**Kick-off: hand-held wooden claw kit**

Our shop customers keep asking for a kit that does something once it is built. I want a wooden three-jaw spring claw: the builder squeezes it in one hand, the jaws close on an object, and letting go opens them. It is for hobby builders aged 14 and up, and for indoor use. Plan for 1,500 kits a year.

**What it must do**
- Lift 150 g.
- Open to clear a 110 mm circle at the tips, and shut until the tips meet.
- At a working squeeze of 50 N, close each jaw with at least 300 N mm about its hinge, anywhere in its travel.
- Survive a hard squeeze of 150 N.
- Open by itself when released, held at any angle.

**The hand**
- Room for four fingers: at least 68 mm wide and 25 mm deep.
- Open span from palm to fingers: 75 mm at most at its smallest, and adjustable by at least 12 mm for larger hands.

**Size and mass**
- At most 330 mm long, and within a 230 mm circle with the jaws open.
- At most 250 g.
- The unbuilt kit goes into our standard box, 320 x 220 x 40 mm inside.

**Building it**
- No glue and no workshop tools. A builder must be able to take off a broken jaw and refit it.

**Cost**
- EUR 9 a kit, boxed, with any tooling spread over the first year.

We are a small wood-kit workshop with saws, a router, laser cutters, sanders and desktop printers. Local firms can supply mouldings, turned parts, castings, sheet metal, wire goods and rubber parts.

Please come back with a layout, the sums behind it, and an honest list of what still needs testing.

The designer's answer:

**What 50 N has to buy**

The lift is easy: 150 g weighs 1.5 N. The hard figure is 300 N mm on each jaw, because the return springs push back hardest when the jaws are shut. The other load case is the 150 N squeeze with the jaws wide open. I allow plywood 45 MPa in bending along the face grain and 4 MPa in shear through a pin. Friction is taken as 0.4.

**Three jaws from one straight pull**

The palm rests on an outer bar and the fingers pull an inner bar. A yoke carries that pull to a stem on the centre line, and three links draw the jaws in.

| Option | Sum at the brief's limits | Result |
|---|---|---|
| Central stem and links | (50 − 5.8 N springs)/3 × 30.5 mm per radian = 449 N mm, shut | Chosen |
| Rack on the stem, toothed jaws | 150/3 = 50 N on a module 2 tooth, 5 mm wide at its root. The stem's face grain runs across the tooth, so only the middle ply, about 1 mm, carries it: 50 × 4.5/(1 × 5²/6) = 54 MPa | Over the limit |
| Side trigger, 60 mm off centre | 50 × 60/101 = 30 N on each guide, so 24 N of friction; (44.2 − 24)/3 × 30.5 = 205 N mm | Misses 300 |

The jaw roots sit 50 mm from the centre line. Each outer link pin is 45 mm down the jaw, the links are 67.5 mm between pins and the hub pins are 12 mm out. A 21 mm stroke swings each jaw 32 degrees. The rails stop the yoke at the open end, because 4 degrees more would raise a link's pull in the 150 N squeeze from 115 to 151 N. In a 2.7 mm batch its pins would then see 151/2/(6.5 × 2.7) = 4.3 MPa, over my limit.

Near shut, a link pulls 44.2/3/cos 33.5° = 17.7 N. Friction at a 4.75 mm journal radius is then 34 N mm. The root turns with the jaw, and the two link pivots together turn about as far again, so 68 N mm is lost and 381 remains. At about 105 mm that is 3.6 N per tip. Three tips hold 2.2 N even on a smooth object with friction of 0.2.

**Keeping the slide straight**

The lower hub plate runs between six ribs in the base. The yoke runs between the rails, 101 mm further up at its top edge. A 150 N squeeze that is 20 mm off centre therefore loads the guides with only 150 × 20/101 = 30 N.

The base is three plates within 26 mm of height. The ribs and posts hold them apart and together.

**One sheet thickness**

The box calls for flat pieces, and the cost aim for no moulds and few bought parts. Everything but the springs comes from one thickness of plywood, which suits indoor use.

- 4 mm sheet takes the 200 g claw to about 267 g, over the limit.
- 2 mm sheet puts 115/2/(6.5 × 2) = 4.4 MPa of shear in a link pin, over 4 MPa.
- 3 mm meets the mass limit and gives 2.9 MPa.

Plywood varies from 2.7 to 3.3 mm between batches, so the thickness is measured for each batch, and stacks and running gaps follow it.

**Round pivots from flat stock**

Eleven steel pins with 22 retainers would mean 33 more bought pieces in each kit. Instead, a flat wooden pin is tight in the inner piece. At the nine working pivots it carries round 9.5 mm bushes that turn in 9.8 mm holes. Pressed-on hexagons shut them in, 0.5 mm clear of the plates.

**Joints without glue**

Where grip alone holds a joint, the mortise's walls bow inward, with 0.3 mm of grip at the ends, and the tenon crushes the crests. Barbed keys hold the stem, the rails' feet, the rim clips, the sleeves and the palm bar.

**One handle for several hands**

The open span is 60.5 mm from the finger bar's underside to the palm bar's top. Four keys fix the palm bar in holes at 7.5 mm pitch, giving 60.5, 68 or 75.5 mm. At 150 N a key sees 37.5 × 21/4/(5.8 × 3²/6) = 23 MPa.

Both bars have solid webs. With 150 N spread along a bar, a 2.7 mm web sees 150 × 86/8/(2.7 × 10.5²/6) = 33 MPa. A lattice would have its margin only to about 100 N (estimate).

**Letting go**

A rubber band would be cheaper but perishes. Two steel springs stand outside the rails, each on a flat guide. With 0.6 mm wire, 11.2 mm mean diameter and ten working coils, each gives 0.08 N/mm. Together they push 2.4 N open and 5.8 N shut. Shut, the wire sees 8 × 2.9 × 11.2/(π × 0.6³) = 383 MPa.

Nine coils of 0.7 mm wire would push 9.6 N shut. A squeeze 20 mm off centre would then leave (50 − 9.6 − 8)/3 × 30.5 − 49 = 280 N mm on a jaw, short of 300.

**Materials and processes**

| Pieces | Material | Process | What it asks of the shape |
|---|---|---|---|
| Base plates, posts, ribs, clips, brackets | Plywood, 3 mm | Laser cutting | Tenons with 0.6 mm lead-ins |
| Rails, sleeves, bars | Plywood, 3 mm | Laser cutting | Flat plates joined at right angles |
| Yoke, stem, hub | Plywood, 3 mm | Laser cutting | Yoke's face grain along its legs |
| Jaws, links | Plywood, 3 mm | Laser cutting | 3.8 mm gap for a 3 mm link |
| Pins, bushes, hexagons, keys | Plywood, 3 mm | Laser cutting | Slits down to 0.2 mm, too fine for a router |
| Springs | Stainless steel 304 | Cold coiling | Closed ends |

Steel-rule dies would need tooling for 38 wooden shapes at only 1,500 kits. The laser needs none.

**Building and repairing it**

1. Put posts and brackets into the middle plate, then add the ring and the disc. Push the ribs outward from the bore and key the rim clips.
2. Build the yoke, finger bar and rails as one handle, and press it into the disc.
3. Build the hub with its links, pass its stem up through the base and key it to the upper hub plate.
4. Key the rails' feet, then add the springs with their sleeves.
5. Key the palm bar in place and pin the jaws on last.

A jaw comes off again by pulling the hexagons from its root pin and its outer link pin and pushing both pins out.

**Check against the brief**

| Target | Verdict |
|---|---|
| 150 g lift | Met by calculation: the tips hold 2.2 N for 50 N on the centre line and 1.8 N for 50 N 20 mm off it, against 1.5 N |
| 110 mm opening | Met: 116 mm at the narrowest tip edges |
| Tips meet | Points stop within 0.4 mm of the centre line; effect of play to be tested |
| 300 N mm per jaw | Met by calculation: 381 N mm, shut, for a squeeze on the centre line. 20 mm off it, 8 N of guide friction leaves (50 − 5.8 − 8)/3 × 30.5 − 55 = 313 N mm, a margin too thin to count as shown: at a friction of 0.45 it falls just under 300. The larger root bushes called for below, about 14 mm across, would take some 13 N mm more. The guides must therefore be set further apart, and friction measured before release |
| 150 N squeeze | Met by calculation: 33 MPa in the bars' webs under a spread load. With the jaws wide open and evenly loaded a link pulls (150 − 2.4)/3/cos 64.7° = 115 N, for 115/2/(6.5 × 2.7) = 3.3 MPa in its pins in a 2.7 mm batch. An uneven object that puts 140 N on one link would reach 4 MPa, so that share must be worked out and the pins load-tested in their bushes before release |
| Opens by itself | To be tested at every angle; the springs push 5.8 N shut, and 2.4 N remains at the open end, which must lift the yoke and hub when the tips point up |
| Finger room 68 x 25 mm | Met: 76 x 28 mm |
| Span 75 mm, 12 mm adjustment | Met: 60.5 mm; 15 mm |
| 330 mm long, 230 mm circle | Met: 294 mm in mid-swing, 193 mm |
| 250 g | Met: about 200 g, or 220 g in a 3.3 mm batch |
| Box | Met if the pieces nest on five 280 x 185 mm sheets as estimated: up to 16.5 mm of sheets plus 11.8 mm springs. The nest has still to be drawn |
| No glue or tools, jaw replaceable | Designed so; to be tested with builders from age 14 |
| EUR 9 | Not costed: sheet, laser time, springs and packing must be priced first. Served by one sheet material, no moulds, wooden pivots and only two metal parts |

Weak spots that stay open:
- A 12 N sideways knock on a tip puts 12 × 115/12.8/(6.5 × 3) = 5.5 MPa into the root pin, over my limit, and 6.8 MPa in a 2.7 mm batch. The pin must grow to about 11.5 mm wide, with larger bushes and brackets.
- With all play one way, I estimate that two tips can stand 2.7 mm apart in height. At a sheet's thickness one could slip into its neighbour's gap, but the jaw plates' noses fill that gap out to the tips' flanks. Whether they stop it is to be tested.
- The rail heads leave the palm 74 mm, less than an average man's palm of about 85 mm. The rails must stand further apart.

design.py (build123d, millimetres) builds the pieces and their assembly, and ends with product, the parts list, where each made piece names the folder of its shop programs. Its other words: bodies: what moves as one, the first standing still; joins: how the copies of a body hold; joints: a tree, each at 0 in the pose drawn; stops: copies that meet at the end of a range; loops: pins that close a linkage; springs: their two ends; order: each copy with the way it comes from, and how far; show: about six seconds of the product at work; stands: false if it is held, hung or bolted down; limbs: a latch, tab or flap that bends as part of its piece; yearly: how many are made in a year; spec: the ratings, loads, sizes and flows of such a product; aside: pushed off its place meanwhile; tools: tool points with their payload. Part 1 of 2:

FILE: design.py
"""A hand-held three-jaw spring claw, laser-cut from poplar plywood and put together without glue.

Heights (_Z) run along the claw's centre line, toward the handle, from the handle side of the base disc.
The rails stand at 0 and 180 degrees about that line, the jaws at 0, 120 and 240.
"""
from math import asin, cos, degrees, radians, sin, sqrt, tan

from build123d import *


# Sheet and fits
# Measured for each batch (2.7 to 3.3) and set here; every stack and running gap follows it.
SHEET = 3
# The walls of a mortise bow inward to crests, which the tenon crushes. With both cuts 0.1 off, 0.1 to 0.5 of GRIP is left
GRIP = 0.3  # between the crests at a mortise's ends and in a gripping notch
SNUG = 0.1  # across the sheet, and on pieces that a barb or a neighbour keeps in
EASE = 0.1  # free at a mortise's corners
PLAY = 0.3  # between pieces that slide
SIDE_PLAY = 0.4  # on each side of a link
END_PLAY = SIDE_PLAY + 0.1  # under each hexagon of a pivot, so that none rubs on its plate
LEAD = 0.6  # lead-in on tenons, keys and notches
CORNER_R, ROUND_R, BLEND_R = 2, 2.5, 3.5
SCALLOP_R = 4.2  # round notches along disc, rails and jaws
GAP = SHEET + 2 * SIDE_PLAY  # between the two plates of a jaw or a stem pair
PAIR = (GAP + SHEET) / 2
SIDES = (-1, 1)
JAWS = (0, 120, 240)
RAILS = (0, 180)
POSTS = (0, 60, 120, 180, 240, 300)
RIBS = (30, 90, 150, 210, 270, 330)

# Base: three plates, by their undersides
DISC_Z, STAR_Z, RING_Z = -SHEET, -15, -26
DISC_R, BORE_R = 69, 28.5
DISC_SCALLOPS = (30, 50, 70, 90, 150)
PAD_FROM, PAD_W, PAD_SOLID_W, PAD_CORNER_R = 57, 48, 42, 5
STAR_WAIST_R, STAR_ARM_W, STAR_SHOULDER = 41, 37, (57, 23.5)
RING_FLATS = 76
RING_NOTCH_R, RING_NOTCH_W = 30.5, 6  # each link swings into a notch of the ring as the claw shuts
EAR_W, EAR_TIP_R = 13, 79
CLIP_R, CLIP_W, CLIP_RIM, CLIP_TONGUE_R = 68, 22, 4, 6
POST_R, POST_W, POST_SHANK, POST_TENON = 33.3, 12, 7.5, 4.5
RIB_SEAT_R, RIB_OUT_R, RIB_END = 30, 34, 7.5
# Openwork as (outward, sideways), on each side of a post
DISC_WINDOWS = (
    ((28.5, 12.5), (31, 6.5), (39, 7.5), (32.5, 15)),
    ((35, 16.5), (41, 10), (41.5, 18), (40, 19.5)),
    ((48.5, 11.5), (61, 11.5), (61, 16), (50, 22), (48.5, 21)),
    ((51.5, 24), (62.5, 18), (62.5, 20.5), (60.5, 27), (56, 28.5), (51, 25.5)),
)
DISC_ARROW = ((45.5, 0), (49, 2.2), (65, 2.2))
RAIL_WINDOW = ((31.5, 15), (46.5, 15), (46.5, 20), (44, 19), (39, 19.5))
RAIL_PAD_WINDOW = ((55.5, 13.5), (PAD_FROM, 13.5), (PAD_FROM, 21.5), (61, 22.5), (59.5, 26), (55.5, 27.5))
RING_WINDOW = ((31.5, 4.7), (35.3, 4.7), (35.3, 14.5), (29.3, 11.3))

# Pivots and keys
PIN_W, HEX_FLATS = 4.5, 10
PIN_BODY_W = 6.5  # between the hexagons the pin is wider
PIN_HOLE_D, BUSH_PLAY = 9.8, 0.3  # under each hexagon a round bush sits on the pin and turns in the outer plate
KEY_W, KEY_HEAD_W, KEY_HEAD_L, KEY_SLIT_ROOT = 5, 7.5, 8.5, 6
KEY_SLIT, KEY_BACK = 1.2, 1.6  # the back prong is the spring
TIGHT_SLIT = (0.2, 0.7)  # at its root and at the tip, in a key that carries load: it shuts, and the prongs then bear as one
CLIP_KEY_L, STEM_KEY_L, FOOT_KEY_L, COLLAR_KEY_L = 18.5, 15, 7.5, 9
BARB, TIGHT_BARB, COLLAR_KEY_CATCH = 0.4, 0.35, 7.5
CLIP_KEY_CATCH = DISC_Z + SHEET - STAR_Z + PLAY
STEM_KEY_CATCH, FOOT_KEY_CATCH = 2 * SHEET + GAP + PLAY, SHEET + PLAY
PALM_KEY_W, PALM_KEY_HEAD_W, PALM_KEY_HEAD_L, PALM_KEY_L = 5.8, 10, 4.5, 27
PALM_KEY_PLAY, PALM_KEY_RAMP = 0.2, 0.5  # in its holes, and behind its barbs
# Solid from its head to beyond the palm web; there a prong begins at each edge, which gives by so many degrees
PALM_KEY_ROOT, PALM_KEY_SLIT, PALM_KEY_PRONG, PALM_KEY_FLEX = 14.5, 0.5, 1.2, 2

# Linkage
ROOT_R, ROOT_Z = 50, -25
CRANK, LINK_L, HUB_PIN_R = 45, 67.5, 12
JAW_OPEN, JAW_SWING = 30.8, 31.8  # opened to 35, a hard squeeze would overload the link pins of a thin batch
BRACKET_R, BRACKET_Y = 10, PAIR + SHEET + PLAY
BRACKET_TENON, BRACKET_NIB = (45, 57), (48.5, 54)
ROOT_PIN_L = 2 * (BRACKET_Y + 1.5 * SHEET + END_PLAY)
LINK_PIN_L = 2 * (PAIR + 1.5 * SHEET + END_PLAY)
LINK_W, LINK_TRIANGLES = 13, 6
LINK_END = 8  # beyond each pin
LATTICE_PITCH, LATTICE_BASE, LATTICE_H, LATTICE_R = 7.3, 7.8, 5.5, 0.5


def link_slope(jaw_angle):
    """The link's angle from the centre line, with the jaw's shank swung out by jaw_angle."""
    return degrees(asin((ROOT_R + CRANK * sin(radians(jaw_angle)) - HUB_PIN_R) / LINK_L))


def hub_pin_z(jaw_angle):
    return ROOT_Z - CRANK * cos(radians(jaw_angle)) + LINK_L * cos(radians(link_slope(jaw_angle)))


# A stroke of 21 swings each jaw through 32 degrees, until the three tips meet on the centre line
HUB_PIN_Z = hub_pin_z(JAW_OPEN)
STROKE = hub_pin_z(JAW_OPEN - JAW_SWING) - HUB_PIN_Z
OVERTRAVEL = 3  # left in the rails' slots when the tips meet; the bushes' play and the stem keys' slits take 1 of it
LINK_SWING = link_slope(JAW_OPEN) - link_slope(JAW_OPEN - JAW_SWING)

# Jaw, from its root pin: x outward, the shank along -y
SHANK_R, KNEE_Y, KNEE_R = 9.5, -47, 10
BACK_X, BACK_STEP, BACK_END_Y = 14, (-15.5, -19.5), -48
HOOK_CENTRE, HOOK_IN_R, HOOK_OUT_R, HOOK_START = (-46, -57), 40, 56.5, 4.5
HOOK_SCALLOP_FIRST, HOOK_SCALLOP_PITCH, HOOK_SCALLOPS = -2, -21.3, 4
HOOK_HEEL = (-24, -105)
SPACER_W, SPACER_TENON = 10, 5
SHANK_SPACERS = ((0, -12.5, 0), (9, -30, 90))
HOOK_SPACER_R, HOOK_SPACER_ANGLES = 46, (-8.5, -45.5)
TIP_Y = (-97.3, -105.5)
TIP_POINT_X, TIP_TENON_X, TIP_SEAT_X, TIP_REAR_X = -48, (-41.5, -38), -35, -31
TIP_NOSE_X = TIP_POINT_X + (GAP / 2 + SHEET) * tan(radians(30))  # the jaw fills the gap between its tip plates out to their flanks
TIP_W, TIP_CHAMFER = 16, 2

# Stem and hub
HEAD_Z, HUB_Z, CAP_Z, STEM_TOP_Z = 14, -25, -51, 25
HEAD_FLATS, HEAD_TENON, HEAD_TENON_X, HEAD_CORNER_R = 44, 14, 24, 1.3
RIB_IN_R = HEAD_FLATS / 2 / cos(radians(30)) + PLAY  # the hub plate's rounded corners run along it
STEM_R = (6.5, 17)
CHEEK_R, CHEEK_FOOT_R = 10, 10
CHEEK_IN_R = (GAP / 2 + SHEET + PLAY) * tan(radians(30))  # the three pairs of cheeks all but meet
CAP_FLATS, CAP_TENON_R, CAP_TENON, CAP_HOLE_FLATS = 24, 6.3, 3, 4.5
SIDE_X, SIDE_W, SIDE_TOP_Z = 18.7, 21, 23
BEAM_X, BEAM_Z, HALVING_Z = 27.5, -2, 1  # the yoke runs on under the upper hub plate, and is halved into the stem's sides

# Rails
RAIL_X, RAIL_GAP, RAIL_TOP_Z = 51, 18, 152
FACE_Y = (RAIL_GAP + SHEET) / 2
FACE_IN_X, FACE_OUT_X, FACE_HEAD_X, FACE_HEAD_Z = 43, 58.5, 37, 101
FACE_FOOT_X, FACE_FOOT_H, FACE_TENON_X, FACE_TENON = (37, 65.5), 4, (40.5, 62), 3.5
FACE_WING_X = 68.5
FACE_SCALLOPS_Z = (39.5, 59, 78.5)
WEB_TENONS = ((50.5, 8), (68, 8), (89, 6.5), (104.5, 6.5))
WEB_TOP_Z, WEB_NIB = 112, 6
FLARE_Z, FLARE_R, TOE_Y, TOE_H = 24, 15.5, 30, 4
FOOT_Y, FOOT_W, FOOT_L = 22.5, 11, 11.7
TIE_Z, TIE_H, TIE_TENON = 138, 17, 8

# Yoke and bars
YOKE_X = RAIL_X - SHEET / 2 - PLAY
YOKE_BOTTOM_Z, WINDOW_X, WINDOW_Z, WINDOW_R = 7.5, 38, (31, 59), 8
YOKE_BOTTOM_X = YOKE_X - 1.5  # under its arms the yoke stands back from the rails, and passes the ends of their slots freely
FINGER_Z = (64, 74.5)  # between the flanges
PALM_Z = (107, 118.5)
BAR_GAP = PALM_Z[0] - FINGER_Z[1] - 2 * SHEET
FLANGE_W, FLANGE_NECK_X, FLANGE_END_X, FLANGE_SLOT_X = 11, 29, 33, 31
BAR_TENON = 7
WEB_END_X, NOSE_X, NOSE_H = 40, 42.5, 9  # each end of the finger web hooks into a leg of the yoke
PALM_KEY_X, PALM_PITCH, PALM_HOLES = 43.2, 7.5, 4
PALM_KEY_Z = [(PALM_Z[0] + PALM_Z[1]) / 2 + (k - 0.5) * PALM_PITCH for k in range(PALM_HOLES)]
PALM_KEY_CATCH = RAIL_GAP + 2 * SHEET + PALM_KEY_PLAY

# Springs and sleeves
SPRING_X, LUG_Z, LUG_R, LUG_TOP_W, LUG_TENON = 64.5, 20.5, 10.5, 13, 10
LUG_PIN_L = 5 * SHEET
SEAT_Z, SEAT_R = 41.5, 10
GUIDE_W, GUIDE_TOP_Z, GUIDE_FORK_Z, GUIDE_BAR = 9, 85, 30.5, 4
COLLAR_Z, COLLAR_R, COLLAR_IN_X = (77.5, 113.5), 15, 54
WING_Z = (COLLAR_Z[0] + SHEET, COLLAR_Z[1])  # between the collars
SLAT_R, SLAT_ANGLES, SLAT_W, SLAT_END_W, SLAT_END_L, SLAT_TENON = 10.3, (-42, 0, 42), 5, 6.5, 3, 3.5
SPRING_D, SPRING_WIRE, SPRING_COILS = 11.8, 0.6, 10
SPRING_FITTED = COLLAR_Z[0] - SEAT_Z - SHEET
SPRING_FREE = 48  # 0.08 N/mm: 1.2 N open and 2.9 N shut

ROLL, TILT = 35, 5.5
POSE = Pos(0, 0, DISC_R * cos(radians(TILT)) + SHEET * sin(radians(TILT))) * Rot(0, -TILT, 0) * Rot(ROLL, 0, 0) * Plane((0, 0, 0), x_dir=(0, -1, 0), z_dir=(1, 0, 0)).location


def polar(radius, angle, centre=(0, 0)):
    return centre[0] + radius * cos(radians(angle)), centre[1] + radius * sin(radians(angle))


def turned(angles):
    return Locations([Rot(0, 0, angle) for angle in angles])


def mirrored(half):
    """A closed outline from its right half, which is given from bottom to top."""
    return [*half, *[(-x, y) for x, y in reversed(half) if x]]


def block(x0, x1, y0, y1):
    return Pos((x0 + x1) / 2, (y0 + y1) / 2) * Face.make_rect(abs(x1 - x0), abs(y1 - y0))


def tenon(width, length=SHEET):
    """Stands on the origin along +y, with a lead-in at its end."""
    half = [(width / 2, 0), (width / 2, length - LEAD), (width / 2 - LEAD / 2, length)]
    return Face(Wire.make_polygon(mirrored(half)))


def mortise(length):
    """For a tenon of that width, along x: four walls that bow inward."""
    x, y, end, side = (length + EASE) / 2, (SHEET + EASE) / 2, (length - GRIP) / 2, (SHEET - SNUG) / 2
    rim = [(x, -y), (end, 0), (x, y), (0, side), (-x, y), (-end, 0), (-x, -y), (0, -side), (x, -y)]
    return Face(Wire([Edge.make_three_point_arc(*rim[k : k + 3]) for k in (0, 2, 4, 6)]))


def slot(length):
    """With straight walls, for a piece of that width along x that springs, is keyed or is shut in."""
    return Face.make_rect(length - SNUG, SHEET)


def notch(width, depth, grip=0):
    """Opens at the origin with a lead-in, and runs along +y; if it grips, each wall rises to a crest."""
    crest = [((width - grip) / 2, (LEAD + depth) / 2)] if grip else []
    half = [((width + LEAD) / 2, 0), (width / 2, LEAD), *crest, (width / 2, depth)]
    return Face(Wire.make_polygon(mirrored(half)))


def corners(sketch, *points):
    return [sketch.vertices().sort_by_distance((*point, 0))[0] for point in points]


def lattice(count, first):
    """A row of triangles about the origin that point up and down in turn; first: 1 up, -1 down."""
    row = []
    for k in range(count):
        x, up = (k - (count - 1) / 2) * LATTICE_PITCH, first * (-1) ** k * LATTICE_H / 2
        triangle = Face(Wire.make_polygon([(x - LATTICE_BASE / 2, -up), (x + LATTICE_BASE / 2, -up), (x, up)]))
        row.append(triangle.fillet_2d(LATTICE_R, triangle.vertices()))
    return row


def both_sides(window):
    return [Face(Wire.make_polygon([(x, side * y) for x, y in window])) for side in SIDES]


def base_openings(post_tenon):
    """What the three base plates share: the bore, its six rib seats and the posts' mortises."""
    with BuildSketch() as openings:
        Circle(BORE_R)
        with turned(RIBS):
            add(block(0, RIB_SEAT_R, -SHEET / 2, SHEET / 2))
        with PolarLocations(POST_R, len(POSTS)):
            add(slot(post_tenon), rotation=90)
    return openings.sketch


def ear():
    """The tongue that goes through a rim clip and takes its key."""
    with BuildSketch() as tongue:
        add(block(CLIP_R, EAR_TIP_R, -EAR_W / 2, EAR_W / 2))
        fillet(tongue.vertices().group_by(Axis.X)[-1], CORNER_R)
        with Locations((CLIP_R + SHEET + KEY_W / 2, 0)):
            add(slot(KEY_W), mode=Mode.SUBTRACT)
    return tongue.sketch


def make_base_disc():
    pad_r = CLIP_R + SHEET
    open_sectors = [angle for angle in POSTS if angle not in RAILS]
    with BuildPart() as disc:
        with BuildSketch():
            Circle(DISC_R)
            with turned(JAWS), Locations((pad_r / 2, 0)):
                RectangleRounded(pad_r, PAD_W, PAD_CORNER_R)
            with Locations([polar(DISC_R, side * angle) for angle in DISC_SCALLOPS for side in SIDES]):
                Circle(SCALLOP_R, mode=Mode.SUBTRACT)
            with turned(open_sectors):
                for window in DISC_WINDOWS:
                    add(both_sides(window), mode=Mode.SUBTRACT)
                Polygon(*DISC_ARROW, *[(x, -y) for x, y in DISC_ARROW[:0:-1]], align=None, mode=Mode.SUBTRACT)
            add(both_sides(RAIL_PAD_WINDOW), mode=Mode.SUBTRACT)
            with turned(JAWS):
                add(block(PAD_FROM, CLIP_R, -PAD_SOLID_W / 2, PAD_SOLID_W / 2))
                add(block(CLIP_R, EAR_TIP_R, -CLIP_W / 2, CLIP_W / 2), mode=Mode.SUBTRACT)
                add(ear())
            add(base_openings(POST_SHANK), mode=Mode.SUBTRACT)
            with turned(POSTS), Locations([(sum(BRACKET_NIB) / 2, side * BRACKET_Y) for side in SIDES]):
                add(mortise(BRACKET_NIB[1] - BRACKET_NIB[0]), mode=Mode.SUBTRACT)
            with turned(RAILS):
                add(both_sides(RAIL_WINDOW), mode=Mode.SUBTRACT)
                with Locations((RAIL_X, 0)):
                    add(mortise(WEB_NIB), rotation=90, mode=Mode.SUBTRACT)
                with Locations([(RAIL_X, side * FOOT_Y) for side in SIDES]):
                    add(slot(FOOT_W), rotation=90, mode=Mode.SUBTRACT)
                with Locations([(x, side * FACE_Y) for x in FACE_TENON_X for side in SIDES]):
                    add(mortise(FACE_TENON), mode=Mode.SUBTRACT)
        extrude(amount=SHEET)
    return disc.part


def make_star_plate():
    x, y = STAR_SHOULDER
    arm = [(x, y), (x + 1, STAR_ARM_W / 2 + 2), (x + 4, STAR_ARM_W / 2), (CLIP_R + SHEET, STAR_ARM_W / 2), (CLIP_R + SHEET, CLIP_W / 2), (CLIP_R, CLIP_W / 2)]
    with BuildPart() as plate:
        with BuildSketch():
            with BuildLine():
                for angle in JAWS:
                    upper, lower = ([Vector(u, side * v).rotate(Axis.Z, angle) for u, v in arm] for side in (1, -1))
                    ThreePointArc(*lower[:3])
                    Polyline(*lower[2:], *upper[:1:-1])
                    ThreePointArc(*upper[:3])
                    ThreePointArc(upper[0], polar(STAR_WAIST_R, angle + 60), lower[0].rotate(Axis.Z, 120))
            make_face()
            add(base_openings(POST_SHANK), mode=Mode.SUBTRACT)
            with turned(JAWS):
                add(ear())
                with Locations([(sum(BRACKET_TENON) / 2, side * BRACKET_Y) for side in SIDES]):
                    add(mortise(BRACKET_TENON[1] - BRACKET_TENON[0]), mode=Mode.SUBTRACT)
        extrude(amount=SHEET)
    return plate.part


def make_hex_ring():
    with BuildPart() as ring:
        with BuildSketch():
            RegularPolygon(RING_FLATS / 2, 6, major_radius=False, rotation=30)
            add(base_openings(POST_TENON), mode=Mode.SUBTRACT)
            with turned(POSTS):
                add(both_sides(RING_WINDOW), mode=Mode.SUBTRACT)
            with turned(JAWS):
                add(block(0, RING_NOTCH_R, -RING_NOTCH_W / 2, RING_NOTCH_W / 2), mode=Mode.SUBTRACT)
        extrude(amount=SHEET)
    return ring.part


def make_post():
    """Its shoulders space the three base plates."""
    with BuildPart() as post:
        with BuildSketch():
            add(block(-POST_W / 2, POST_W / 2, STAR_Z + SHEET, DISC_Z))
            with Locations((0, DISC_Z)):
                add(tenon(POST_SHANK))
            with Locations((0, STAR_Z + SHEET)):
                add(tenon(POST_SHANK, STAR_Z - RING_Z), rotation=180)
            with Locations((0, RING_Z + SHEET)):
                add(tenon(POST_TENON), rotation=180)
        extrude(amount=SHEET)
    return post.part


def make_guide_rib():
    """A comb that holds the three base plates together; the hub plate runs along its back."""
    with BuildPart() as rib:
        with BuildSketch() as outline:
            add(block(RIB_IN_R, RIB_OUT_R, RING_Z - RIB_END, RIB_END))
            fillet(outline.vertices(), BLEND_R)
            with Locations([(RIB_OUT_R, z + SHEET / 2) for z in (DISC_Z, STAR_Z, RING_Z)]):
                add(notch(SHEET, RIB_OUT_R - RIB_SEAT_R, GRIP), rotation=90, mode=Mode.SUBTRACT)
        extrude(amount=SHEET)
    return rib.part


def make_rim_clip():
    with BuildPart() as clip:
        with BuildSketch() as outline:
            add(block(-CLIP_W / 2, CLIP_W / 2, STAR_Z - CLIP_RIM, CLIP_RIM))
            fillet(outline.vertices(), ROUND_R)
            with Locations((0, STAR_Z - CLIP_RIM)):
                Circle(CLIP_TONGUE_R)
            with Locations([(0, z + SHEET / 2) for z in (DISC_Z, STAR_Z)]):
                add(slot(EAR_W), mode=Mode.SUBTRACT)
        extrude(amount=SHEET)
    return clip.part


def shank(width, length, barbed, barb, catch, ramp=0):
    """Of a key: stands on the origin along +y, with a barb behind catch on each barbed side; a ramp lets it pull out again."""
    plain = [(width / 2, 0), (width / 2, length - LEAD), ((width - LEAD) / 2, length)]
    hooked = [plain[0], (width / 2, catch), (width / 2 + barb, catch + ramp), plain[-1]]
    left, right = (hooked if side in barbed else plain for side in SIDES)
    return Face(Wire.make_polygon([*right, *[(-x, y) for x, y in reversed(left)]]))


def split_key(length, catch, side=1, barb=BARB, slit=(KEY_SLIT, KEY_SLIT)):
    """A barbed shank along +y and a head to one side, slit from the head to the tip; the flat back (x = 0) bears on the piece that it locks."""
    with BuildPart() as key:
        with BuildSketch() as outline:
            add(block(0, KEY_HEAD_W, -KEY_HEAD_L, 0))
            fillet(outline.vertices().group_by(Axis.Y)[0], ROUND_R)
            with Locations((KEY_W / 2, 0)):
                add(shank(KEY_W, length, (side,), barb, catch))
            with Locations((KEY_BACK, 0)):
                Polygon((0, -KEY_SLIT_ROOT), (slit[0], -KEY_SLIT_ROOT), (slit[1], length), (0, length), align=None, mode=Mode.SUBTRACT)
        extrude(amount=SHEET)
    return key.part


def make_clip_key():
    """Its outer prong snaps over the disc's ear, where a fingernail can press it back."""
    return split_key(CLIP_KEY_L, CLIP_KEY_CATCH)


def make_collar_key():
    """Its long back prong snaps into the rail face, where a needle can press it back."""
    return split_key(COLLAR_KEY_L, COLLAR_KEY_CATCH, side=-1)


def make_stem_key():
    """Carries a pair of stem plates on the upper hub plate, and snaps behind the second of them."""
    return split_key(STEM_KEY_L, STEM_KEY_CATCH, barb=TIGHT_BARB, slit=TIGHT_SLIT)


def make_foot_key():
    """Holds a foot of a rail under the disc, and snaps behind that foot."""
    return split_key(FOOT_KEY_L, FOOT_KEY_CATCH, barb=TIGHT_BARB, slit=TIGHT_SLIT)


def make_jaw_bracket():
    with BuildPart() as bracket:
        with BuildSketch():
            add(block(ROOT_R - BRACKET_R, ROOT_R + BRACKET_R, ROOT_Z, STAR_Z))
            with Locations((ROOT_R, ROOT_Z)):
                Circle(BRACKET_R)
                Circle(PIN_HOLE_D / 2, mode=Mode.SUBTRACT)
            with Locations((sum(BRACKET_TENON) / 2, STAR_Z)):
                add(tenon(BRACKET_TENON[1] - BRACKET_TENON[0], DISC_Z - STAR_Z))
            with Locations((sum(BRACKET_NIB) / 2, DISC_Z)):
                add(tenon(BRACKET_NIB[1] - BRACKET_NIB[0]))
        extrude(amount=SHEET)
    return bracket.part


JAW_SPACERS = [*SHANK_SPACERS, *[(*polar(HOOK_SPACER_R, angle, HOOK_CENTRE), angle + 90) for angle in HOOK_SPACER_ANGLES]]


def make_jaw_plate():
    scallops = [HOOK_SCALLOP_FIRST + k * HOOK_SCALLOP_PITCH for k in range(HOOK_SCALLOPS)]
    back = [polar(HOOK_OUT_R, angle, HOOK_CENTRE) for angle in (HOOK_START, scallops[1], scallops[-1])]
    throat = polar(HOOK_IN_R, HOOK_START, HOOK_CENTRE)
    seat = (TIP_SEAT_X, HOOK_CENTRE[1] - sqrt(HOOK_IN_R**2 - (TIP_SEAT_X - HOOK_CENTRE[0]) ** 2))
    inner, outer = TIP_Y[0] - SHEET / 2, TIP_Y[1] + SHEET / 2
    with BuildPart() as jaw:
        with BuildSketch() as outline:
            with BuildLine():
                ThreePointArc((-SHANK_R, 0), (0, SHANK_R), (SHANK_R, 0))
                Polyline((SHANK_R, 0), (SHANK_R, BACK_STEP[0]), (BACK_X, BACK_STEP[1]), (BACK_X, BACK_END_Y), back[0])
                ThreePointArc(*back)
                Polyline(back[-1], HOOK_HEEL, (TIP_REAR_X, outer - SHEET), (TIP_SEAT_X, outer - SHEET), (TIP_SEAT_X, outer), (TIP_NOSE_X, outer), (TIP_NOSE_X, inner), (TIP_SEAT_X, inner), seat)
                ThreePointArc(seat, polar(HOOK_IN_R, -45, HOOK_CENTRE), throat)
                Polyline(throat, (-SHANK_R, KNEE_Y), (-SHANK_R, 0))
            make_face()
            fillet(corners(outline, throat, (-SHANK_R, KNEE_Y)), KNEE_R)
            fillet(corners(outline, (BACK_X, BACK_STEP[1]), (BACK_X, BACK_END_Y)), BLEND_R)
            with Locations([polar(HOOK_OUT_R, angle, HOOK_CENTRE) for angle in scallops]):
                Circle(SCALLOP_R, mode=Mode.SUBTRACT)
            with Locations(Location((sum(TIP_TENON_X) / 2, inner), 0), Location((sum(TIP_TENON_X) / 2, outer), 180)):
                add(tenon(TIP_TENON_X[1] - TIP_TENON_X[0]))
            add(mortise(PIN_BODY_W), mode=Mode.SUBTRACT)
            with Locations((0, -CRANK)):
                Circle(PIN_HOLE_D / 2, mode=Mode.SUBTRACT)
            with Locations([Location((x, y), turn) for x, y, turn in JAW_SPACERS]):
                add(mortise(SPACER_TENON), mode=Mode.SUBTRACT)
        extrude(amount=SHEET)
    return jaw.part


def spacer(width, gap, tenon_width):
    """Holds two plates a gap apart, with a tenon through each."""
    with BuildPart() as piece:
        with BuildSketch():
            Rectangle(width, gap)
            with turned((0, 180)), Locations((0, gap / 2)):
                add(tenon(tenon_width))
        extrude(amount=SHEET)
    return piece.part


def make_jaw_spacer():
    return spacer(SPACER_W, GAP, SPACER_TENON)


def make_rail_tie():
    return spacer(TIE_H, RAIL_GAP, TIE_TENON)


def make_tip_plate():
    """Its point is 120 degrees wide, so that the three tips close without a gap."""
    shoulder = TIP_POINT_X + TIP_W / 2 / sqrt(3)
    with BuildPart() as tip:
        with BuildSketch() as outline:
            Polygon((TIP_POINT_X, 0), (shoulder, -TIP_W / 2), (TIP_REAR_X, -TIP_W / 2), (TIP_REAR_X, TIP_W / 2), (shoulder, TIP_W / 2), align=None)
            chamfer(outline.vertices().group_by(Axis.X)[-1], TIP_CHAMFER)
            for side in SIDES:
                with Locations((TIP_REAR_X, side * PAIR)):
                    add(notch(SHEET, TIP_REAR_X - TIP_SEAT_X, SNUG), rotation=90, mode=Mode.SUBTRACT)
                with Locations((sum(TIP_TENON_X) / 2, side * PAIR)):
                    add(mortise(TIP_TENON_X[1] - TIP_TENON_X[0]), mode=Mode.SUBTRACT)
        extrude(amount=SHEET)
    return tip.part


def make_link():
    with BuildPart() as link:
        with BuildSketch():
            with Locations((LINK_L / 2, 0)):
                SlotOverall(LINK_L + 2 * LINK_END, LINK_W)
                add(lattice(LINK_TRIANGLES, -1), mode=Mode.SUBTRACT)
            with Locations((0, 0), (LINK_L, 0)):
                add(mortise(PIN_BODY_W), rotation=90, mode=Mode.SUBTRACT)
        extrude(amount=SHEET)
    return link.part


def pivot_pin(length):
    """Tight in the inner piece; it carries a bush in each outer plate, and its shoulders stop the two hexagons."""
    with BuildPart() as pin:
        with BuildSketch():
            with turned((0, 180)):
                add(tenon(PIN_BODY_W, length / 2 - SHEET))
                add(tenon(PIN_W, length / 2))
        extrude(amount=SHEET)
    return pin.part


def make_root_pin():
    return pivot_pin(ROOT_PIN_L)


def make_link_pin():
    return pivot_pin(LINK_PIN_L)


def make_pivot_bush():
    """The round journal on a flat pin. It lies against the inner piece, and the hexagon shuts it in; crests would swell it."""
    with BuildPart() as bush:
        with BuildSketch():
            Circle((PIN_HOLE_D - BUSH_PLAY) / 2)
            add(slot(PIN_BODY_W), mode=Mode.SUBTRACT)
        extrude(amount=SHEET)
    return bush.part


def make_lug_pin():
    """Tight in the yoke's eye, both lugs and both hexagons: nothing turns on it."""
    with BuildPart() as pin:
        with BuildSketch():
            with turned((0, 180)):
                add(tenon(PIN_W, LUG_PIN_L / 2))
        extrude(amount=SHEET)
    return pin.part


def make_hexagon():
    with BuildPart() as hexagon:
        with BuildSketch():
            RegularPolygon(HEX_FLATS / 2, 6, major_radius=False)
            add(mortise(PIN_W), mode=Mode.SUBTRACT)
        extrude(amount=SHEET)
    return hexagon.part


def make_stem_plate():
    """One of six: a strip through both hub plates, a cheek for the link's pin and a tenon for the cap."""
    cheek_out, cheek_end = HUB_PIN_R + CHEEK_R, HUB_PIN_Z - CHEEK_R
    with BuildPart() as stem:
        with BuildSketch() as outline:
            add(block(*STEM_R, HUB_Z, STEM_TOP_Z))
            add(block(CHEEK_IN_R, cheek_out, cheek_end, HUB_Z))
            add(block(CHEEK_IN_R, CHEEK_FOOT_R, CAP_Z + SHEET, cheek_end))
            fillet(corners(outline, (cheek_out, cheek_end)), CHEEK_R)
            fillet(outline.vertices().group_by(Axis.Y)[-1], ROUND_R)
            with Locations((CAP_TENON_R, CAP_Z + SHEET)):
                add(tenon(CAP_TENON), rotation=180)
            with Locations((HUB_PIN_R, HUB_PIN_Z)):
                Circle(PIN_HOLE_D / 2, mode=Mode.SUBTRACT)
            with Locations((sum(STEM_R) / 2, HEAD_Z + SHEET + KEY_W / 2)):
                add(slot(KEY_W), rotation=90, mode=Mode.SUBTRACT)
        extrude(amount=SHEET)
    return stem.part


def make_hub_plate():
    """One at each end of the stem; the upper one lies in the yoke's slot, borne from tenon to tenon."""
    with BuildPart() as plate:
        with BuildSketch() as outline:
            RegularPolygon(HEAD_FLATS / 2, 6, major_radius=False, rotation=30)
            fillet(outline.vertices(), HEAD_CORNER_R)
            with turned(RAILS):
                add(block(SIDE_X, HEAD_TENON_X, -HEAD_TENON / 2, HEAD_TENON / 2))
                for side in SIDES:
                    add(block(SIDE_X - SHEET / 2, HEAD_FLATS / 2, side * HEAD_TENON / 2, side * SIDE_W / 2), mode=Mode.SUBTRACT)
            with turned(JAWS), Locations([(sum(STEM_R) / 2, side * PAIR) for side in SIDES]):
                add(slot(STEM_R[1] - STEM_R[0]), mode=Mode.SUBTRACT)
        extrude(amount=SHEET)
    return plate.part


def make_stem_side():
    """Holds the two hub plates apart, and straddles the yoke's beam."""
    with BuildPart() as side:
        with BuildSketch() as outline:
            add(block(-SIDE_W / 2, SIDE_W / 2, HUB_Z, SIDE_TOP_Z))
            fillet(outline.vertices().group_by(Axis.Y)[-1], ROUND_R)
            with Locations((0, SIDE_TOP_Z)):
                add(notch(HEAD_TENON - SNUG, SIDE_TOP_Z - HEAD_Z), rotation=180, mode=Mode.SUBTRACT)
            with Locations((0, HEAD_Z)):
                add(notch(SHEET, HEAD_Z - HALVING_Z, GRIP), rotation=180, mode=Mode.SUBTRACT)
            with Locations((0, HUB_Z)):
                add(notch(HEAD_TENON, SHEET, GRIP), mode=Mode.SUBTRACT)
        extrude(amount=SHEET)
    return side.part


def make_hub_cap():
    with BuildPart() as cap:
        with BuildSketch():
            RegularPolygon(CAP_FLATS / 2, 6, major_radius=False, rotation=30)
            RegularPolygon(CAP_HOLE_FLATS / 2, 6, major_radius=False, rotation=30, mode=Mode.SUBTRACT)
            with turned(JAWS), Locations([(CAP_TENON_R, side * PAIR) for side in SIDES]):
                add(mortise(CAP_TENON), mode=Mode.SUBTRACT)
        extrude(amount=SHEET)
    return cap.part


def make_yoke():
    """Its legs take the finger bar, its beam carries the stem, and its two arms carry the spring lugs."""
    shelf, top = FINGER_Z[0] - SHEET, FINGER_Z[1] + SHEET
    with BuildPart() as yoke:
        with BuildSketch() as outline:
            add(block(-YOKE_X, YOKE_X, LUG_Z, top))
            add(block(-YOKE_BOTTOM_X, YOKE_BOTTOM_X, YOKE_BOTTOM_Z, LUG_Z))
            add(block(-BEAM_X, BEAM_X, BEAM_Z, YOKE_BOTTOM_Z))
            fillet(corners(outline, *[(side * BEAM_X, z) for side in SIDES for z in (BEAM_Z, YOKE_BOTTOM_Z)]), CORNER_R)
            with Locations((0, LUG_Z)):
                SlotCenterToCenter(2 * SPRING_X, 2 * LUG_R)
            with Locations((0, sum(WINDOW_Z) / 2)):
                RectangleRounded(2 * WINDOW_X, WINDOW_Z[1] - WINDOW_Z[0], WINDOW_R, mode=Mode.SUBTRACT)
            add(block(-FLANGE_SLOT_X, FLANGE_SLOT_X, sum(WINDOW_Z) / 2, top), mode=Mode.SUBTRACT)
            add(block(-WEB_END_X, WEB_END_X, shelf, top), mode=Mode.SUBTRACT)
            add(block(-NOSE_X, NOSE_X, shelf, shelf + NOSE_H - SNUG), mode=Mode.SUBTRACT)
            # The upper hub plate slides into this slot, and one stem key passes over it with its barb
            with Locations((0, HEAD_Z + SHEET / 2)):
                add(slot(2 * HEAD_TENON_X), mode=Mode.SUBTRACT)
            with Locations((sum(STEM_R) / 2, HEAD_Z + SHEET)):
                add(block(-SHEET / 2 - PLAY, SHEET / 2 + PLAY, 0, KEY_W + TIGHT_BARB + PLAY), mode=Mode.SUBTRACT)
            with Locations([(side * SIDE_X, BEAM_Z) for side in SIDES]):
                add(notch(SHEET, HALVING_Z - BEAM_Z), mode=Mode.SUBTRACT)
            with Locations([(side * SPRING_X, LUG_Z) for side in SIDES]):
                add(mortise(PIN_W), mode=Mode.SUBTRACT)
        extrude(amount=SHEET)
    return yoke.part


BAR_TENONS_X = [k * LATTICE_PITCH for k in (-3, -1, 1, 3)]


def bar_web(height, end):
    """The web between two flanges, with its tenons; it is solid, to carry a hard squeeze."""
    with BuildSketch() as web:
        Rectangle(2 * end, height)
        with turned((0, 180)):
            with Locations([(x, height / 2) for x in BAR_TENONS_X]):
                add(tenon(BAR_TENON))
            for side in SIDES:
                add(block(side * FLANGE_SLOT_X, side * end, height / 2, height / 2 + SHEET))
    return web.sketch


def palm_key_hole():
    return Face.make_rect(PALM_KEY_W + PALM_KEY_PLAY, SHEET + PALM_KEY_PLAY)


def make_finger_web():
    """Its two noses take the fingers' pull into the yoke; the flanges' forks keep them there."""
    height = FINGER_Z[1] - FINGER_Z[0]
    bottom = -height / 2 - SHEET
    with BuildPart() as web:
        with BuildSketch():
            add(bar_web(height, WEB_END_X))
            for side in SIDES:
                add(block(side * WEB_END_X, side * NOSE_X, bottom, bottom + NOSE_H))
        extrude(amount=SHEET)
    return web.part


def make_palm_web():
    height = PALM_Z[1] - PALM_Z[0]
    with BuildPart() as web:
        with BuildSketch():
            add(bar_web(height, YOKE_X))
            with GridLocations(2 * PALM_KEY_X, PALM_PITCH, 2, 2):
                add(palm_key_hole(), mode=Mode.SUBTRACT)
        extrude(amount=SHEET)
    return web.part


def forked_flange(grip, eased=0):
    """Its forks grip the ends of a web and run between the faces of the rails; their mouths may be eased for a length."""
    end = RAIL_GAP / 2 - PLAY
    with BuildPart() as flange:
        with BuildSketch() as outline:
            Polygon(*mirrored([(FLANGE_NECK_X, -FLANGE_W / 2), (FLANGE_END_X, -end), (YOKE_X, -end), (YOKE_X, end), (FLANGE_END_X, end), (FLANGE_NECK_X, FLANGE_W / 2)]), align=None)
            fillet(outline.vertices(), CORNER_R)
            with turned(RAILS), Locations((YOKE_X, 0)):
                add(notch(SHEET, YOKE_X - FLANGE_SLOT_X, grip), rotation=90, mode=Mode.SUBTRACT)
                if eased:
                    add(notch(SHEET + PLAY, eased), rotation=90, mode=Mode.SUBTRACT)
            with Locations([(x, 0) for x in BAR_TENONS_X]):
                add(mortise(BAR_TENON), mode=Mode.SUBTRACT)
        extrude(amount=SHEET)
    return flange.part


def make_bar_flange():
    return forked_flange(GRIP)


def make_finger_flange():
    """The one that the fingers pull on; it slides along the yoke's legs, and grips the web as far as its noses."""
    return forked_flange(SNUG, eased=YOKE_X - NOSE_X)


def make_palm_key():
    """Free in its holes; its two prongs snap out behind the far face of the rail, and let go to a pull of a few newtons."""
    prong = PALM_KEY_W / 2 - PALM_KEY_PRONG
    with BuildPart() as key:
        with BuildSketch() as outline:
            add(block(-PALM_KEY_HEAD_W / 2, PALM_KEY_HEAD_W / 2, -PALM_KEY_HEAD_L, 0))
            fillet(outline.vertices().group_by(Axis.Y)[0], BLEND_R)
            add(shank(PALM_KEY_W, PALM_KEY_L, SIDES, BARB, PALM_KEY_CATCH, PALM_KEY_RAMP))
            for side in SIDES:
                add(block(side * (prong - PALM_KEY_SLIT), side * prong, PALM_KEY_ROOT, PALM_KEY_L), mode=Mode.SUBTRACT)
        extrude(amount=SHEET)
    return key.part


def make_rail_web():
    """The yoke's arm runs in its slot and rests on its lower end; the two feet are keyed under the disc."""
    half, face = RAIL_GAP / 2, RAIL_GAP / 2 + SHEET
    with BuildPart() as web:
        with BuildSketch() as outline:
            add(block(-half, half, 0, WEB_TOP_Z))
            add(block(-face, face, 0, FLARE_Z))
            add(block(-TOE_Y, TOE_Y, 0, TOE_H))
            fillet(corners(outline, (-face, TOE_H), (face, TOE_H)), FLARE_R)
            fillet(corners(outline, (-TOE_Y, TOE_H), (TOE_Y, TOE_H)), CORNER_R)
            for side in SIDES:
                add(block(side * FOOT_Y - FOOT_W / 2, side * FOOT_Y + FOOT_W / 2, -FOOT_L, 0))
            fillet(outline.vertices().group_by(Axis.Y)[0], ROUND_R)
            add(tenon(WEB_NIB), rotation=180)
            for z, length in WEB_TENONS:
                with Locations([Location((side * half, z), -90 * side) for side in SIDES]):
                    add(tenon(length))
            with Locations([(side * FOOT_Y, DISC_Z - KEY_W / 2) for side in SIDES]):
                add(slot(KEY_W), rotation=90, mode=Mode.SUBTRACT)
            add(block(-SHEET / 2 - PLAY, SHEET / 2 + PLAY, LUG_Z - LUG_R, LUG_Z + LUG_R + STROKE + OVERTRAVEL), mode=Mode.SUBTRACT)
        extrude(amount=SHEET)
    return web.part


def make_rail_face():
    head_r = (FACE_OUT_X - FACE_HEAD_X) / 2
    with BuildPart() as face:
        with BuildSketch() as outline:
            add(block(*FACE_FOOT_X, 0, FACE_FOOT_H))
            add(block(FACE_IN_X, FACE_OUT_X, 0, FACE_HEAD_Z))
            add(block(FACE_HEAD_X, FACE_OUT_X, FACE_HEAD_Z, RAIL_TOP_Z - head_r))
            add(block(FACE_OUT_X, FACE_WING_X, *WING_Z))
            with Locations((FACE_HEAD_X + head_r, RAIL_TOP_Z - head_r)):
                Circle(head_r)
            fillet(corners(outline, (FACE_IN_X, FACE_FOOT_H), (FACE_OUT_X, FACE_FOOT_H), (FACE_IN_X, FACE_HEAD_Z)), BLEND_R)
            fillet(corners(outline, *[(x, FACE_FOOT_H) for x in FACE_FOOT_X], (FACE_HEAD_X, FACE_HEAD_Z)), CORNER_R)
            with Locations([(FACE_IN_X, z) for z in FACE_SCALLOPS_Z], [(FACE_OUT_X, z) for z in FACE_SCALLOPS_Z[:2]]):
                Circle(SCALLOP_R, mode=Mode.SUBTRACT)
            with Locations([(x, 0) for x in FACE_TENON_X]):
                add(tenon(FACE_TENON), rotation=180)
            with Locations((RAIL_X, 0)):
                add(notch(SHEET, FLARE_Z), mode=Mode.SUBTRACT)
            for z, length in (*WEB_TENONS, (TIE_Z, TIE_TENON)):
                with Locations((RAIL_X, z)):
                    add(mortise(length), rotation=90, mode=Mode.SUBTRACT)
            with Locations([(PALM_KEY_X, z) for z in PALM_KEY_Z]):
                add(palm_key_hole(), mode=Mode.SUBTRACT)
            # Each collar slides into a notch, and its key goes on into a pocket of the wing, with a recess for the barb
            for z, end, inward in zip(COLLAR_Z, WING_Z, (1, -1)):
                add(block(COLLAR_IN_X, FACE_OUT_X, z, z + SHEET), mode=Mode.SUBTRACT)
                catch, floor = (end + inward * (depth - SHEET) for depth in (COLLAR_KEY_CATCH - PLAY, COLLAR_KEY_L + PLAY))
                add(block(FACE_OUT_X, FACE_OUT_X + KEY_W, end, floor), mode=Mode.SUBTRACT)
                add(block(FACE_OUT_X - BARB - PLAY, FACE_OUT_X, catch, floor), mode=Mode.SUBTRACT)
        extrude(amount=SHEET)
    return face.part


def make_sleeve_collar():
    """About the spring's axis; the lower one is the spring's fixed seat."""
    back = COLLAR_IN_X - SPRING_X
    with BuildPart() as collar:
        with BuildSketch() as outline:
            Circle(COLLAR_R)
            add(block(-COLLAR_R, 0, -COLLAR_R, COLLAR_R), mode=Mode.SUBTRACT)
            add(block(back, 0, -COLLAR_R, COLLAR_R))
            fillet(outline.vertices().group_by(Axis.X)[0], CORNER_R)
            with Locations([(FACE_OUT_X + KEY_W / 2 - SPRING_X, side * FACE_Y) for side in SIDES]):
                add(slot(KEY_W), mode=Mode.SUBTRACT)
            Rectangle(SHEET + 2 * PLAY, GUIDE_W + 2 * PLAY, mode=Mode.SUBTRACT)
            with turned(SLAT_ANGLES), Locations((SLAT_R, 0)):
                add(mortise(SLAT_TENON), rotation=90, mode=Mode.SUBTRACT)
        extrude(amount=SHEET)
    return collar.part


def make_sleeve_slat():
    half = (WING_Z[1] - WING_Z[0]) / 2
    end = [(SLAT_W / 2, half - SLAT_END_L - 1.5), (SLAT_END_W / 2, half - SLAT_END_L), (SLAT_END_W / 2, half)]
    with BuildPart() as slat:
        with BuildSketch():
            Polygon(*mirrored([(x, -y) for x, y in end[::-1]] + end), align=None)
            with turned((0, 180)), Locations((0, half)):
                add(tenon(SLAT_TENON))
        extrude(amount=SHEET)
    return slat.part


def make_spring_lug():
    """About its pin; one on each side of the yoke's eye."""
    top = SEAT_Z - LUG_Z
    flank = polar(LUG_R, degrees(asin((LUG_R - LUG_TOP_W / 2) / top)))
    with BuildPart() as lug:
        with BuildSketch():
            with BuildLine():
                ThreePointArc((-flank[0], flank[1]), (0, -LUG_R), flank)
                Polyline(*mirrored([flank, (LUG_TOP_W / 2, top)]))
            make_face()
            with Locations((0, top)):
                add(tenon(LUG_TENON))
            add(block(-SHEET / 2, SHEET / 2, top - GUIDE_BAR, top + SHEET), mode=Mode.SUBTRACT)
            add(mortise(PIN_W), mode=Mode.SUBTRACT)
        extrude(amount=SHEET)
    return lug.part


def make_spring_seat():
    with BuildPart() as seat:
        with BuildSketch():
            Circle(SEAT_R)
            with Locations([(0, side * SHEET) for side in SIDES]):
                add(mortise(LUG_TENON), mode=Mode.SUBTRACT)
            Rectangle(SHEET, GUIDE_W, mode=Mode.SUBTRACT)
        extrude(amount=SHEET)
    return seat.part


def make_spring_guide():
    """Forked over the two lugs; its blade runs through the spring and up into the sleeve."""
    stack = 1.5 * SHEET
    with BuildPart() as guide:
        with BuildSketch() as outline:
            add(block(-GUIDE_W / 2, GUIDE_W / 2, SEAT_Z, GUIDE_TOP_Z))
            add(block(-stack - SHEET, stack + SHEET, GUIDE_FORK_Z, SEAT_Z))
            fillet(outline.vertices().group_by(Axis.Y)[-1], BLEND_R)
            fillet(outline.vertices().group_by(Axis.Y)[0], CORNER_R)
            with Locations((0, GUIDE_FORK_Z)):
                add(notch(2 * stack, SEAT_Z - GUIDE_BAR - GUIDE_FORK_Z, GRIP), mode=Mode.SUBTRACT)
        extrude(amount=SHEET)
    return guide.part


def make_spring():
    with BuildPart() as spring:
        with BuildSketch():
            Circle(SPRING_D / 2)
            Circle(SPRING_D / 2 - SPRING_WIRE, mode=Mode.SUBTRACT)
        extrude(amount=SPRING_FITTED)
    return spring.part


def level(z, angle=0, r=0):
    """A piece square to the centre line, with its underside at z."""
    return POSE * Rot(0, 0, angle) * Pos(r, 0, z)


def upright(angle):
    """A frame through the centre line: x outward at that angle, y toward the handle."""
    return POSE * Rot(0, 0, angle) * Rot(90, 0, 0)


def flat(frame, offset=0):
    """A piece parallel to the frame, with its middle at that offset."""
    return frame * Pos(0, 0, offset - SHEET / 2)


def across(frame, x=0, y=0, turn=0):
    """A piece that goes through the frame at x, y, with its width along turn."""
    return flat(frame * Location((x, y), turn) * Rot(90, 0, 0))


def facing(angle, r):
    """A piece that stands upright at the radius r and faces outward."""
    return flat(upright(angle + 90), r)

JAW_FRAMES = [upright(angle) * Location((ROOT_R, ROOT_Z), JAW_OPEN) for angle in JAWS]
LINK_FRAMES = [upright(angle) * Location((HUB_PIN_R, HUB_PIN_Z), link_slope(JAW_OPEN) - 90) for angle in JAWS]
LINK_PIVOTS = [frame * Location((x, 0), 90) for frame in LINK_FRAMES for x in (0, LINK_L)]
LUG_FRAMES = [upright(angle) * Pos(SPRING_X, LUG_Z) for angle in RAILS]
HANDLE = upright(0)
PALM_KEY_PLACES = [level(z - SHEET / 2) * Pos(s * PALM_KEY_X, -RAIL_GAP / 2 - SHEET) for s in (1, -1) for z in PALM_KEY_Z[:2]]
STEM_KEY_SIDES = (1, 1, -1)  # each key goes in from the side that the yoke leaves free

if __name__ == "__main__":
    post, rib, clip, clip_key, bracket = make_post(), make_guide_rib(), make_rim_clip(), make_clip_key(), make_jaw_bracket()
    web, face, tie, foot_key = make_rail_web(), make_rail_face(), make_rail_tie(), make_foot_key()
    collar, collar_key, slat = make_sleeve_collar(), make_collar_key(), make_sleeve_slat()
    flange, palm_key, hub_plate, stem, stem_side, stem_key = make_bar_flange(), make_palm_key(), make_hub_plate(), make_stem_plate(), make_stem_side(), make_stem_key()
    lug, seat, guide, spring = make_spring_lug(), make_spring_seat(), make_spring_guide(), make_spring()
    jaw, jaw_spacer, tip, link = make_jaw_plate(), make_jaw_spacer(), make_tip_plate(), make_link()
    root_pin, link_pin, lug_pin, bush, hexagon = make_root_pin(), make_link_pin(), make_lug_pin(), make_pivot_bush(), make_hexagon()
    assembly = Compound(children=[
        level(DISC_Z) * make_base_disc(),  # Base disc-1
        level(STAR_Z) * make_star_plate(),  # Star plate-1
        level(RING_Z) * make_hex_ring(),  # Hex ring-1
        *[facing(a, POST_R) * post for a in POSTS],  # Post
        *[flat(upright(a)) * rib for a in RIBS],  # Guide rib
        *[facing(a, CLIP_R + SHEET / 2) * clip for a in JAWS],  # Rim clip
        *[flat(upright(a) * Pos(CLIP_R + SHEET, STAR_Z)) * clip_key for a in JAWS],  # Clip key
        *[flat(upright(a), s * BRACKET_Y) * bracket for a in JAWS for s in SIDES],  # Jaw bracket
        *[facing(a, RAIL_X) * web for a in RAILS],  # Rail web
        *[flat(upright(a), s * FACE_Y) * face for a in RAILS for s in SIDES],  # Rail face
        *[across(upright(a), RAIL_X, TIE_Z, 90) * tie for a in RAILS],  # Rail tie
        *[flat(upright(a) * Pos(RAIL_X + SHEET / 2, DISC_Z, s * FOOT_Y) * Rot(180, 0, 90)) * foot_key for a in RAILS for s in SIDES],  # Foot key
        *[flat(upright(a) * Pos(FACE_OUT_X, z) * Rot(turn, 0, 0) * Pos(0, -SHEET), s * FACE_Y) * collar_key for a in RAILS for z, turn in zip(WING_Z, (0, 180)) for s in SIDES],  # Collar key
        *[level(z, a, SPRING_X) * collar for a in RAILS for z in COLLAR_Z],  # Sleeve collar
        *[flat(level(sum(WING_Z) / 2, a, SPRING_X) * Rot(0, 0, b + 90) * Rot(90, 0, 0), SLAT_R) * slat for a in RAILS for b in SLAT_ANGLES],  # Sleeve slat
        flat(HANDLE * Pos(0, sum(PALM_Z) / 2)) * make_palm_web(),  # Palm web-1
        *[level(z) * flange for z in (PALM_Z[0] - SHEET, PALM_Z[1], FINGER_Z[1])],  # Bar flange
        level(FINGER_Z[0] - SHEET) * make_finger_flange(),  # Finger flange-1
        *[place * palm_key for place in PALM_KEY_PLACES],  # Palm key
        flat(HANDLE) * make_yoke(),  # Yoke-1
        flat(HANDLE * Pos(0, sum(FINGER_Z) / 2)) * make_finger_web(),  # Finger web-1
        *[level(z) * hub_plate for z in (HEAD_Z, HUB_Z)],  # Hub plate
        *[facing(a, SIDE_X) * stem_side for a in RAILS],  # Stem side
        *[flat(upright(a), s * PAIR) * stem for a in JAWS for s in SIDES],  # Stem plate
        *[across(upright(a) * Pos(sum(STEM_R) / 2, HEAD_Z + SHEET, s * (GAP / 2 + SHEET)) * Rot(0, 90 + 90 * s, 0), turn=90) * stem_key for a, s in zip(JAWS, STEM_KEY_SIDES)],  # Stem key
        level(CAP_Z) * make_hub_cap(),  # Hub cap-1
        *[flat(frame, s * SHEET) * lug for frame in LUG_FRAMES for s in SIDES],  # Spring lug
        *[level(SEAT_Z, a, SPRING_X) * seat for a in RAILS],  # Spring seat
        *[facing(a, SPRING_X) * guide for a in RAILS],  # Spring guide
        *[level(SEAT_Z + SHEET, a, SPRING_X) * spring for a in RAILS],  # Spring
        *[flat(frame, s * PAIR) * jaw for frame in JAW_FRAMES for s in SIDES],  # Jaw plate
        *[across(frame, *spot) * jaw_spacer for frame in JAW_FRAMES for spot in JAW_SPACERS],  # Jaw spacer
        *[across(frame, 0, y) * tip for frame in JAW_FRAMES for y in TIP_Y],  # Tip plate
        *[flat(frame) * link for frame in LINK_FRAMES],  # Link
        *[across(frame) * root_pin for frame in JAW_FRAMES],  # Root pin
        *[across(frame) * link_pin for frame in LINK_PIVOTS],  # Link pin
        *[across(frame) * lug_pin for frame in LUG_FRAMES],  # Lug pin
        *[flat(frame, s * (PAIR + SHEET)) * bush for frame in JAW_FRAMES for s in SIDES],  # Pivot bush
        *[flat(frame, s * SHEET) * bush for frame in LINK_PIVOTS for s in SIDES],  # Pivot bush
        *[flat(frame, s * (ROOT_PIN_L - SHEET) / 2) * hexagon for frame in JAW_FRAMES for s in SIDES],  # Hexagon
        *[flat(frame, s * (LINK_PIN_L - SHEET) / 2) * hexagon for frame in LINK_PIVOTS for s in SIDES],  # Hexagon
        *[flat(frame, s * (LUG_PIN_L - SHEET) / 2) * hexagon for frame in LUG_FRAMES for s in SIDES],  # Hexagon
    ])

PLYWOOD_PIECES = (
    "Base disc", "Star plate", "Hex ring", "Post", "Guide rib", "Rim clip", "Clip key", "Jaw bracket",
    "Rail web", "Rail face", "Rail tie", "Foot key", "Sleeve collar", "Collar key", "Sleeve slat", "Palm web", "Bar flange", "Palm key",
    "Yoke", "Finger web", "Finger flange", "Hub plate", "Stem side", "Stem plate", "Stem key", "Hub cap", "Spring lug", "Spring seat", "Spring guide",
    "Jaw plate", "Jaw spacer", "Tip plate", "Link", "Root pin", "Link pin", "Lug pin", "Pivot bush", "Hexagon",
)


def copies(piece, *numbers):
    return [f"{piece}-{number}" for number in numbers]


def share(piece, k, count=2, after=0):
    """The k-th set (from 0) of count copies of a piece, leaving out its first after copies."""
    return copies(piece, *range(after + k * count + 1, after + (k + 1) * count + 1))


def pressed(first, second):
    return [[a, b, "press"] for a in first for b in second]


def snapped(first, second):
    return [[a, b, "snap"] for a in first for b in second]


def point(frame, x=0, y=0, z=0):
    return list((frame * Pos(x, y, z)).position)


def way(frame, x=0, y=0, z=0):
    return list((frame * Pos(x, y, z)).position - frame.position)


def put(names, direction, travel):
    return {"put": names, "from": direction, "travel": travel}


def fit_pivot(frame, pin_copy, *pairs):
    """The pin, then each pair of bushes or hexagons from its two ends."""
    return [put([pin_copy], way(frame, z=1), 25), *[put([name], way(frame, z=s), 8) for pair in pairs for name, s in zip(pair, SIDES)]]


TO_HANDLE, TO_TIPS, TO_FRONT = way(POSE, z=1), way(POSE, z=-1), way(HANDLE, z=1)
DISC, STAR, RING = ["Base disc-1"], ["Star plate-1"], ["Hex ring-1"]
ALL_POSTS, ALL_RIBS, ALL_BRACKETS, ALL_STEMS = (share(piece, 0, 6) for piece in ("Post", "Guide rib", "Jaw bracket", "Stem plate"))
PALM_KEYS = share("Palm key", 0, 4)

# The hand is the only drive: finger bar, yoke, stem and hub slide as one, and the links swing the jaws
bodies = {
    "frame": DISC,
    "yoke": [
        "Yoke-1", "Finger web-1", "Finger flange-1", "Bar flange-3", "Hub cap-1", *share("Hub plate", 0), *share("Stem side", 0), *ALL_STEMS, *share("Stem key", 0, 3),
        *share("Spring lug", 0, 4), *share("Spring seat", 0), *share("Spring guide", 0), *share("Lug pin", 0), *share("Hexagon", 0, 4, 18),
    ],
    "palm bar": ["Palm web-1", *copies("Bar flange", 1, 2)],
    **{f"palm key {k + 1}": [key] for k, key in enumerate(PALM_KEYS)},
}
joins = [
    *pressed(ALL_POSTS + ALL_RIBS, DISC + STAR + RING),
    *pressed(ALL_BRACKETS + share("Rim clip", 0, 3), DISC + STAR),
    *pressed(share("Clip key", 0, 3), STAR), *snapped(share("Clip key", 0, 3), DISC),
    *pressed(["Palm web-1"], copies("Bar flange", 1, 2)),
    *pressed(["Finger web-1"], ["Finger flange-1", "Bar flange-3"]),
    *pressed(["Yoke-1"], ["Finger web-1", "Bar flange-3", "Hub plate-1", *share("Stem side", 0), *share("Lug pin", 0)]),
    *pressed(ALL_STEMS, [*share("Hub plate", 0), "Hub cap-1"]),
    *pressed(share("Stem side", 0), share("Hub plate", 0)),
]
joints = [
    {"name": "squeeze", "type": "slide", "on": "frame", "moves": "yoke", "at": point(POSE, z=LUG_Z), "axis": TO_HANDLE, "range": [0, STROKE]},
    # With its keys drawn the palm bar slides from the finger bar right out of the rails; it takes all four keys only at 0, 7.5 and 15
    {"name": "palm setting", "type": "slide", "on": "frame", "moves": "palm bar", "at": point(HANDLE, 0, sum(PALM_Z) / 2), "axis": TO_HANDLE,
     "range": [-BAR_GAP, RAIL_TOP_Z - PALM_Z[0]], "comes_out": True, "after": {f"palm key {k + 1}": PALM_KEY_L + 2 for k in range(4)}, "holds_by": ["Palm key-1", "Palm web-1"]},
]

# Nobody presses the prongs of a palm key: their ramps ride in as it is pulled
limbs = []
for k, (key_copy, place, far_face) in enumerate(zip(PALM_KEYS, PALM_KEY_PLACES, copies("Rail face", 1, 1, 4, 4))):
    name, slit_x = f"palm key {k + 1}", PALM_KEY_W / 2 - PALM_KEY_PRONG - PALM_KEY_SLIT / 2
    prongs = [
        {"name": f"{name} {hand} prong", "of": key_copy,
         "box": [[min(s * slit_x, s * PALM_KEY_W), PALM_KEY_ROOT, -1], [max(s * slit_x, s * PALM_KEY_W), PALM_KEY_L + 1, SHEET + 1]],
         "at": point(place, s * (PALM_KEY_W - PALM_KEY_PRONG) / 2, PALM_KEY_ROOT, SHEET / 2), "axis": way(place, z=s), "range": [0, PALM_KEY_FLEX]}
        for hand, s in zip(("left", "right"), SIDES)
    ]
    limbs += prongs
    joints.append({
        "name": name, "type": "slide", "on": "frame", "moves": name, "at": point(place, 0, FACE_Y, SHEET / 2), "axis": TO_FRONT, "range": [0, PALM_KEY_L + 2],
        "comes_out": True, "after": {prong["name"]: PALM_KEY_FLEX for prong in prongs}, "holds_by": [key_copy, far_face],
    })

loops, hub_steps, jaw_steps, clip_steps, rail_steps, sleeve_steps = [], [], [], [], [], []
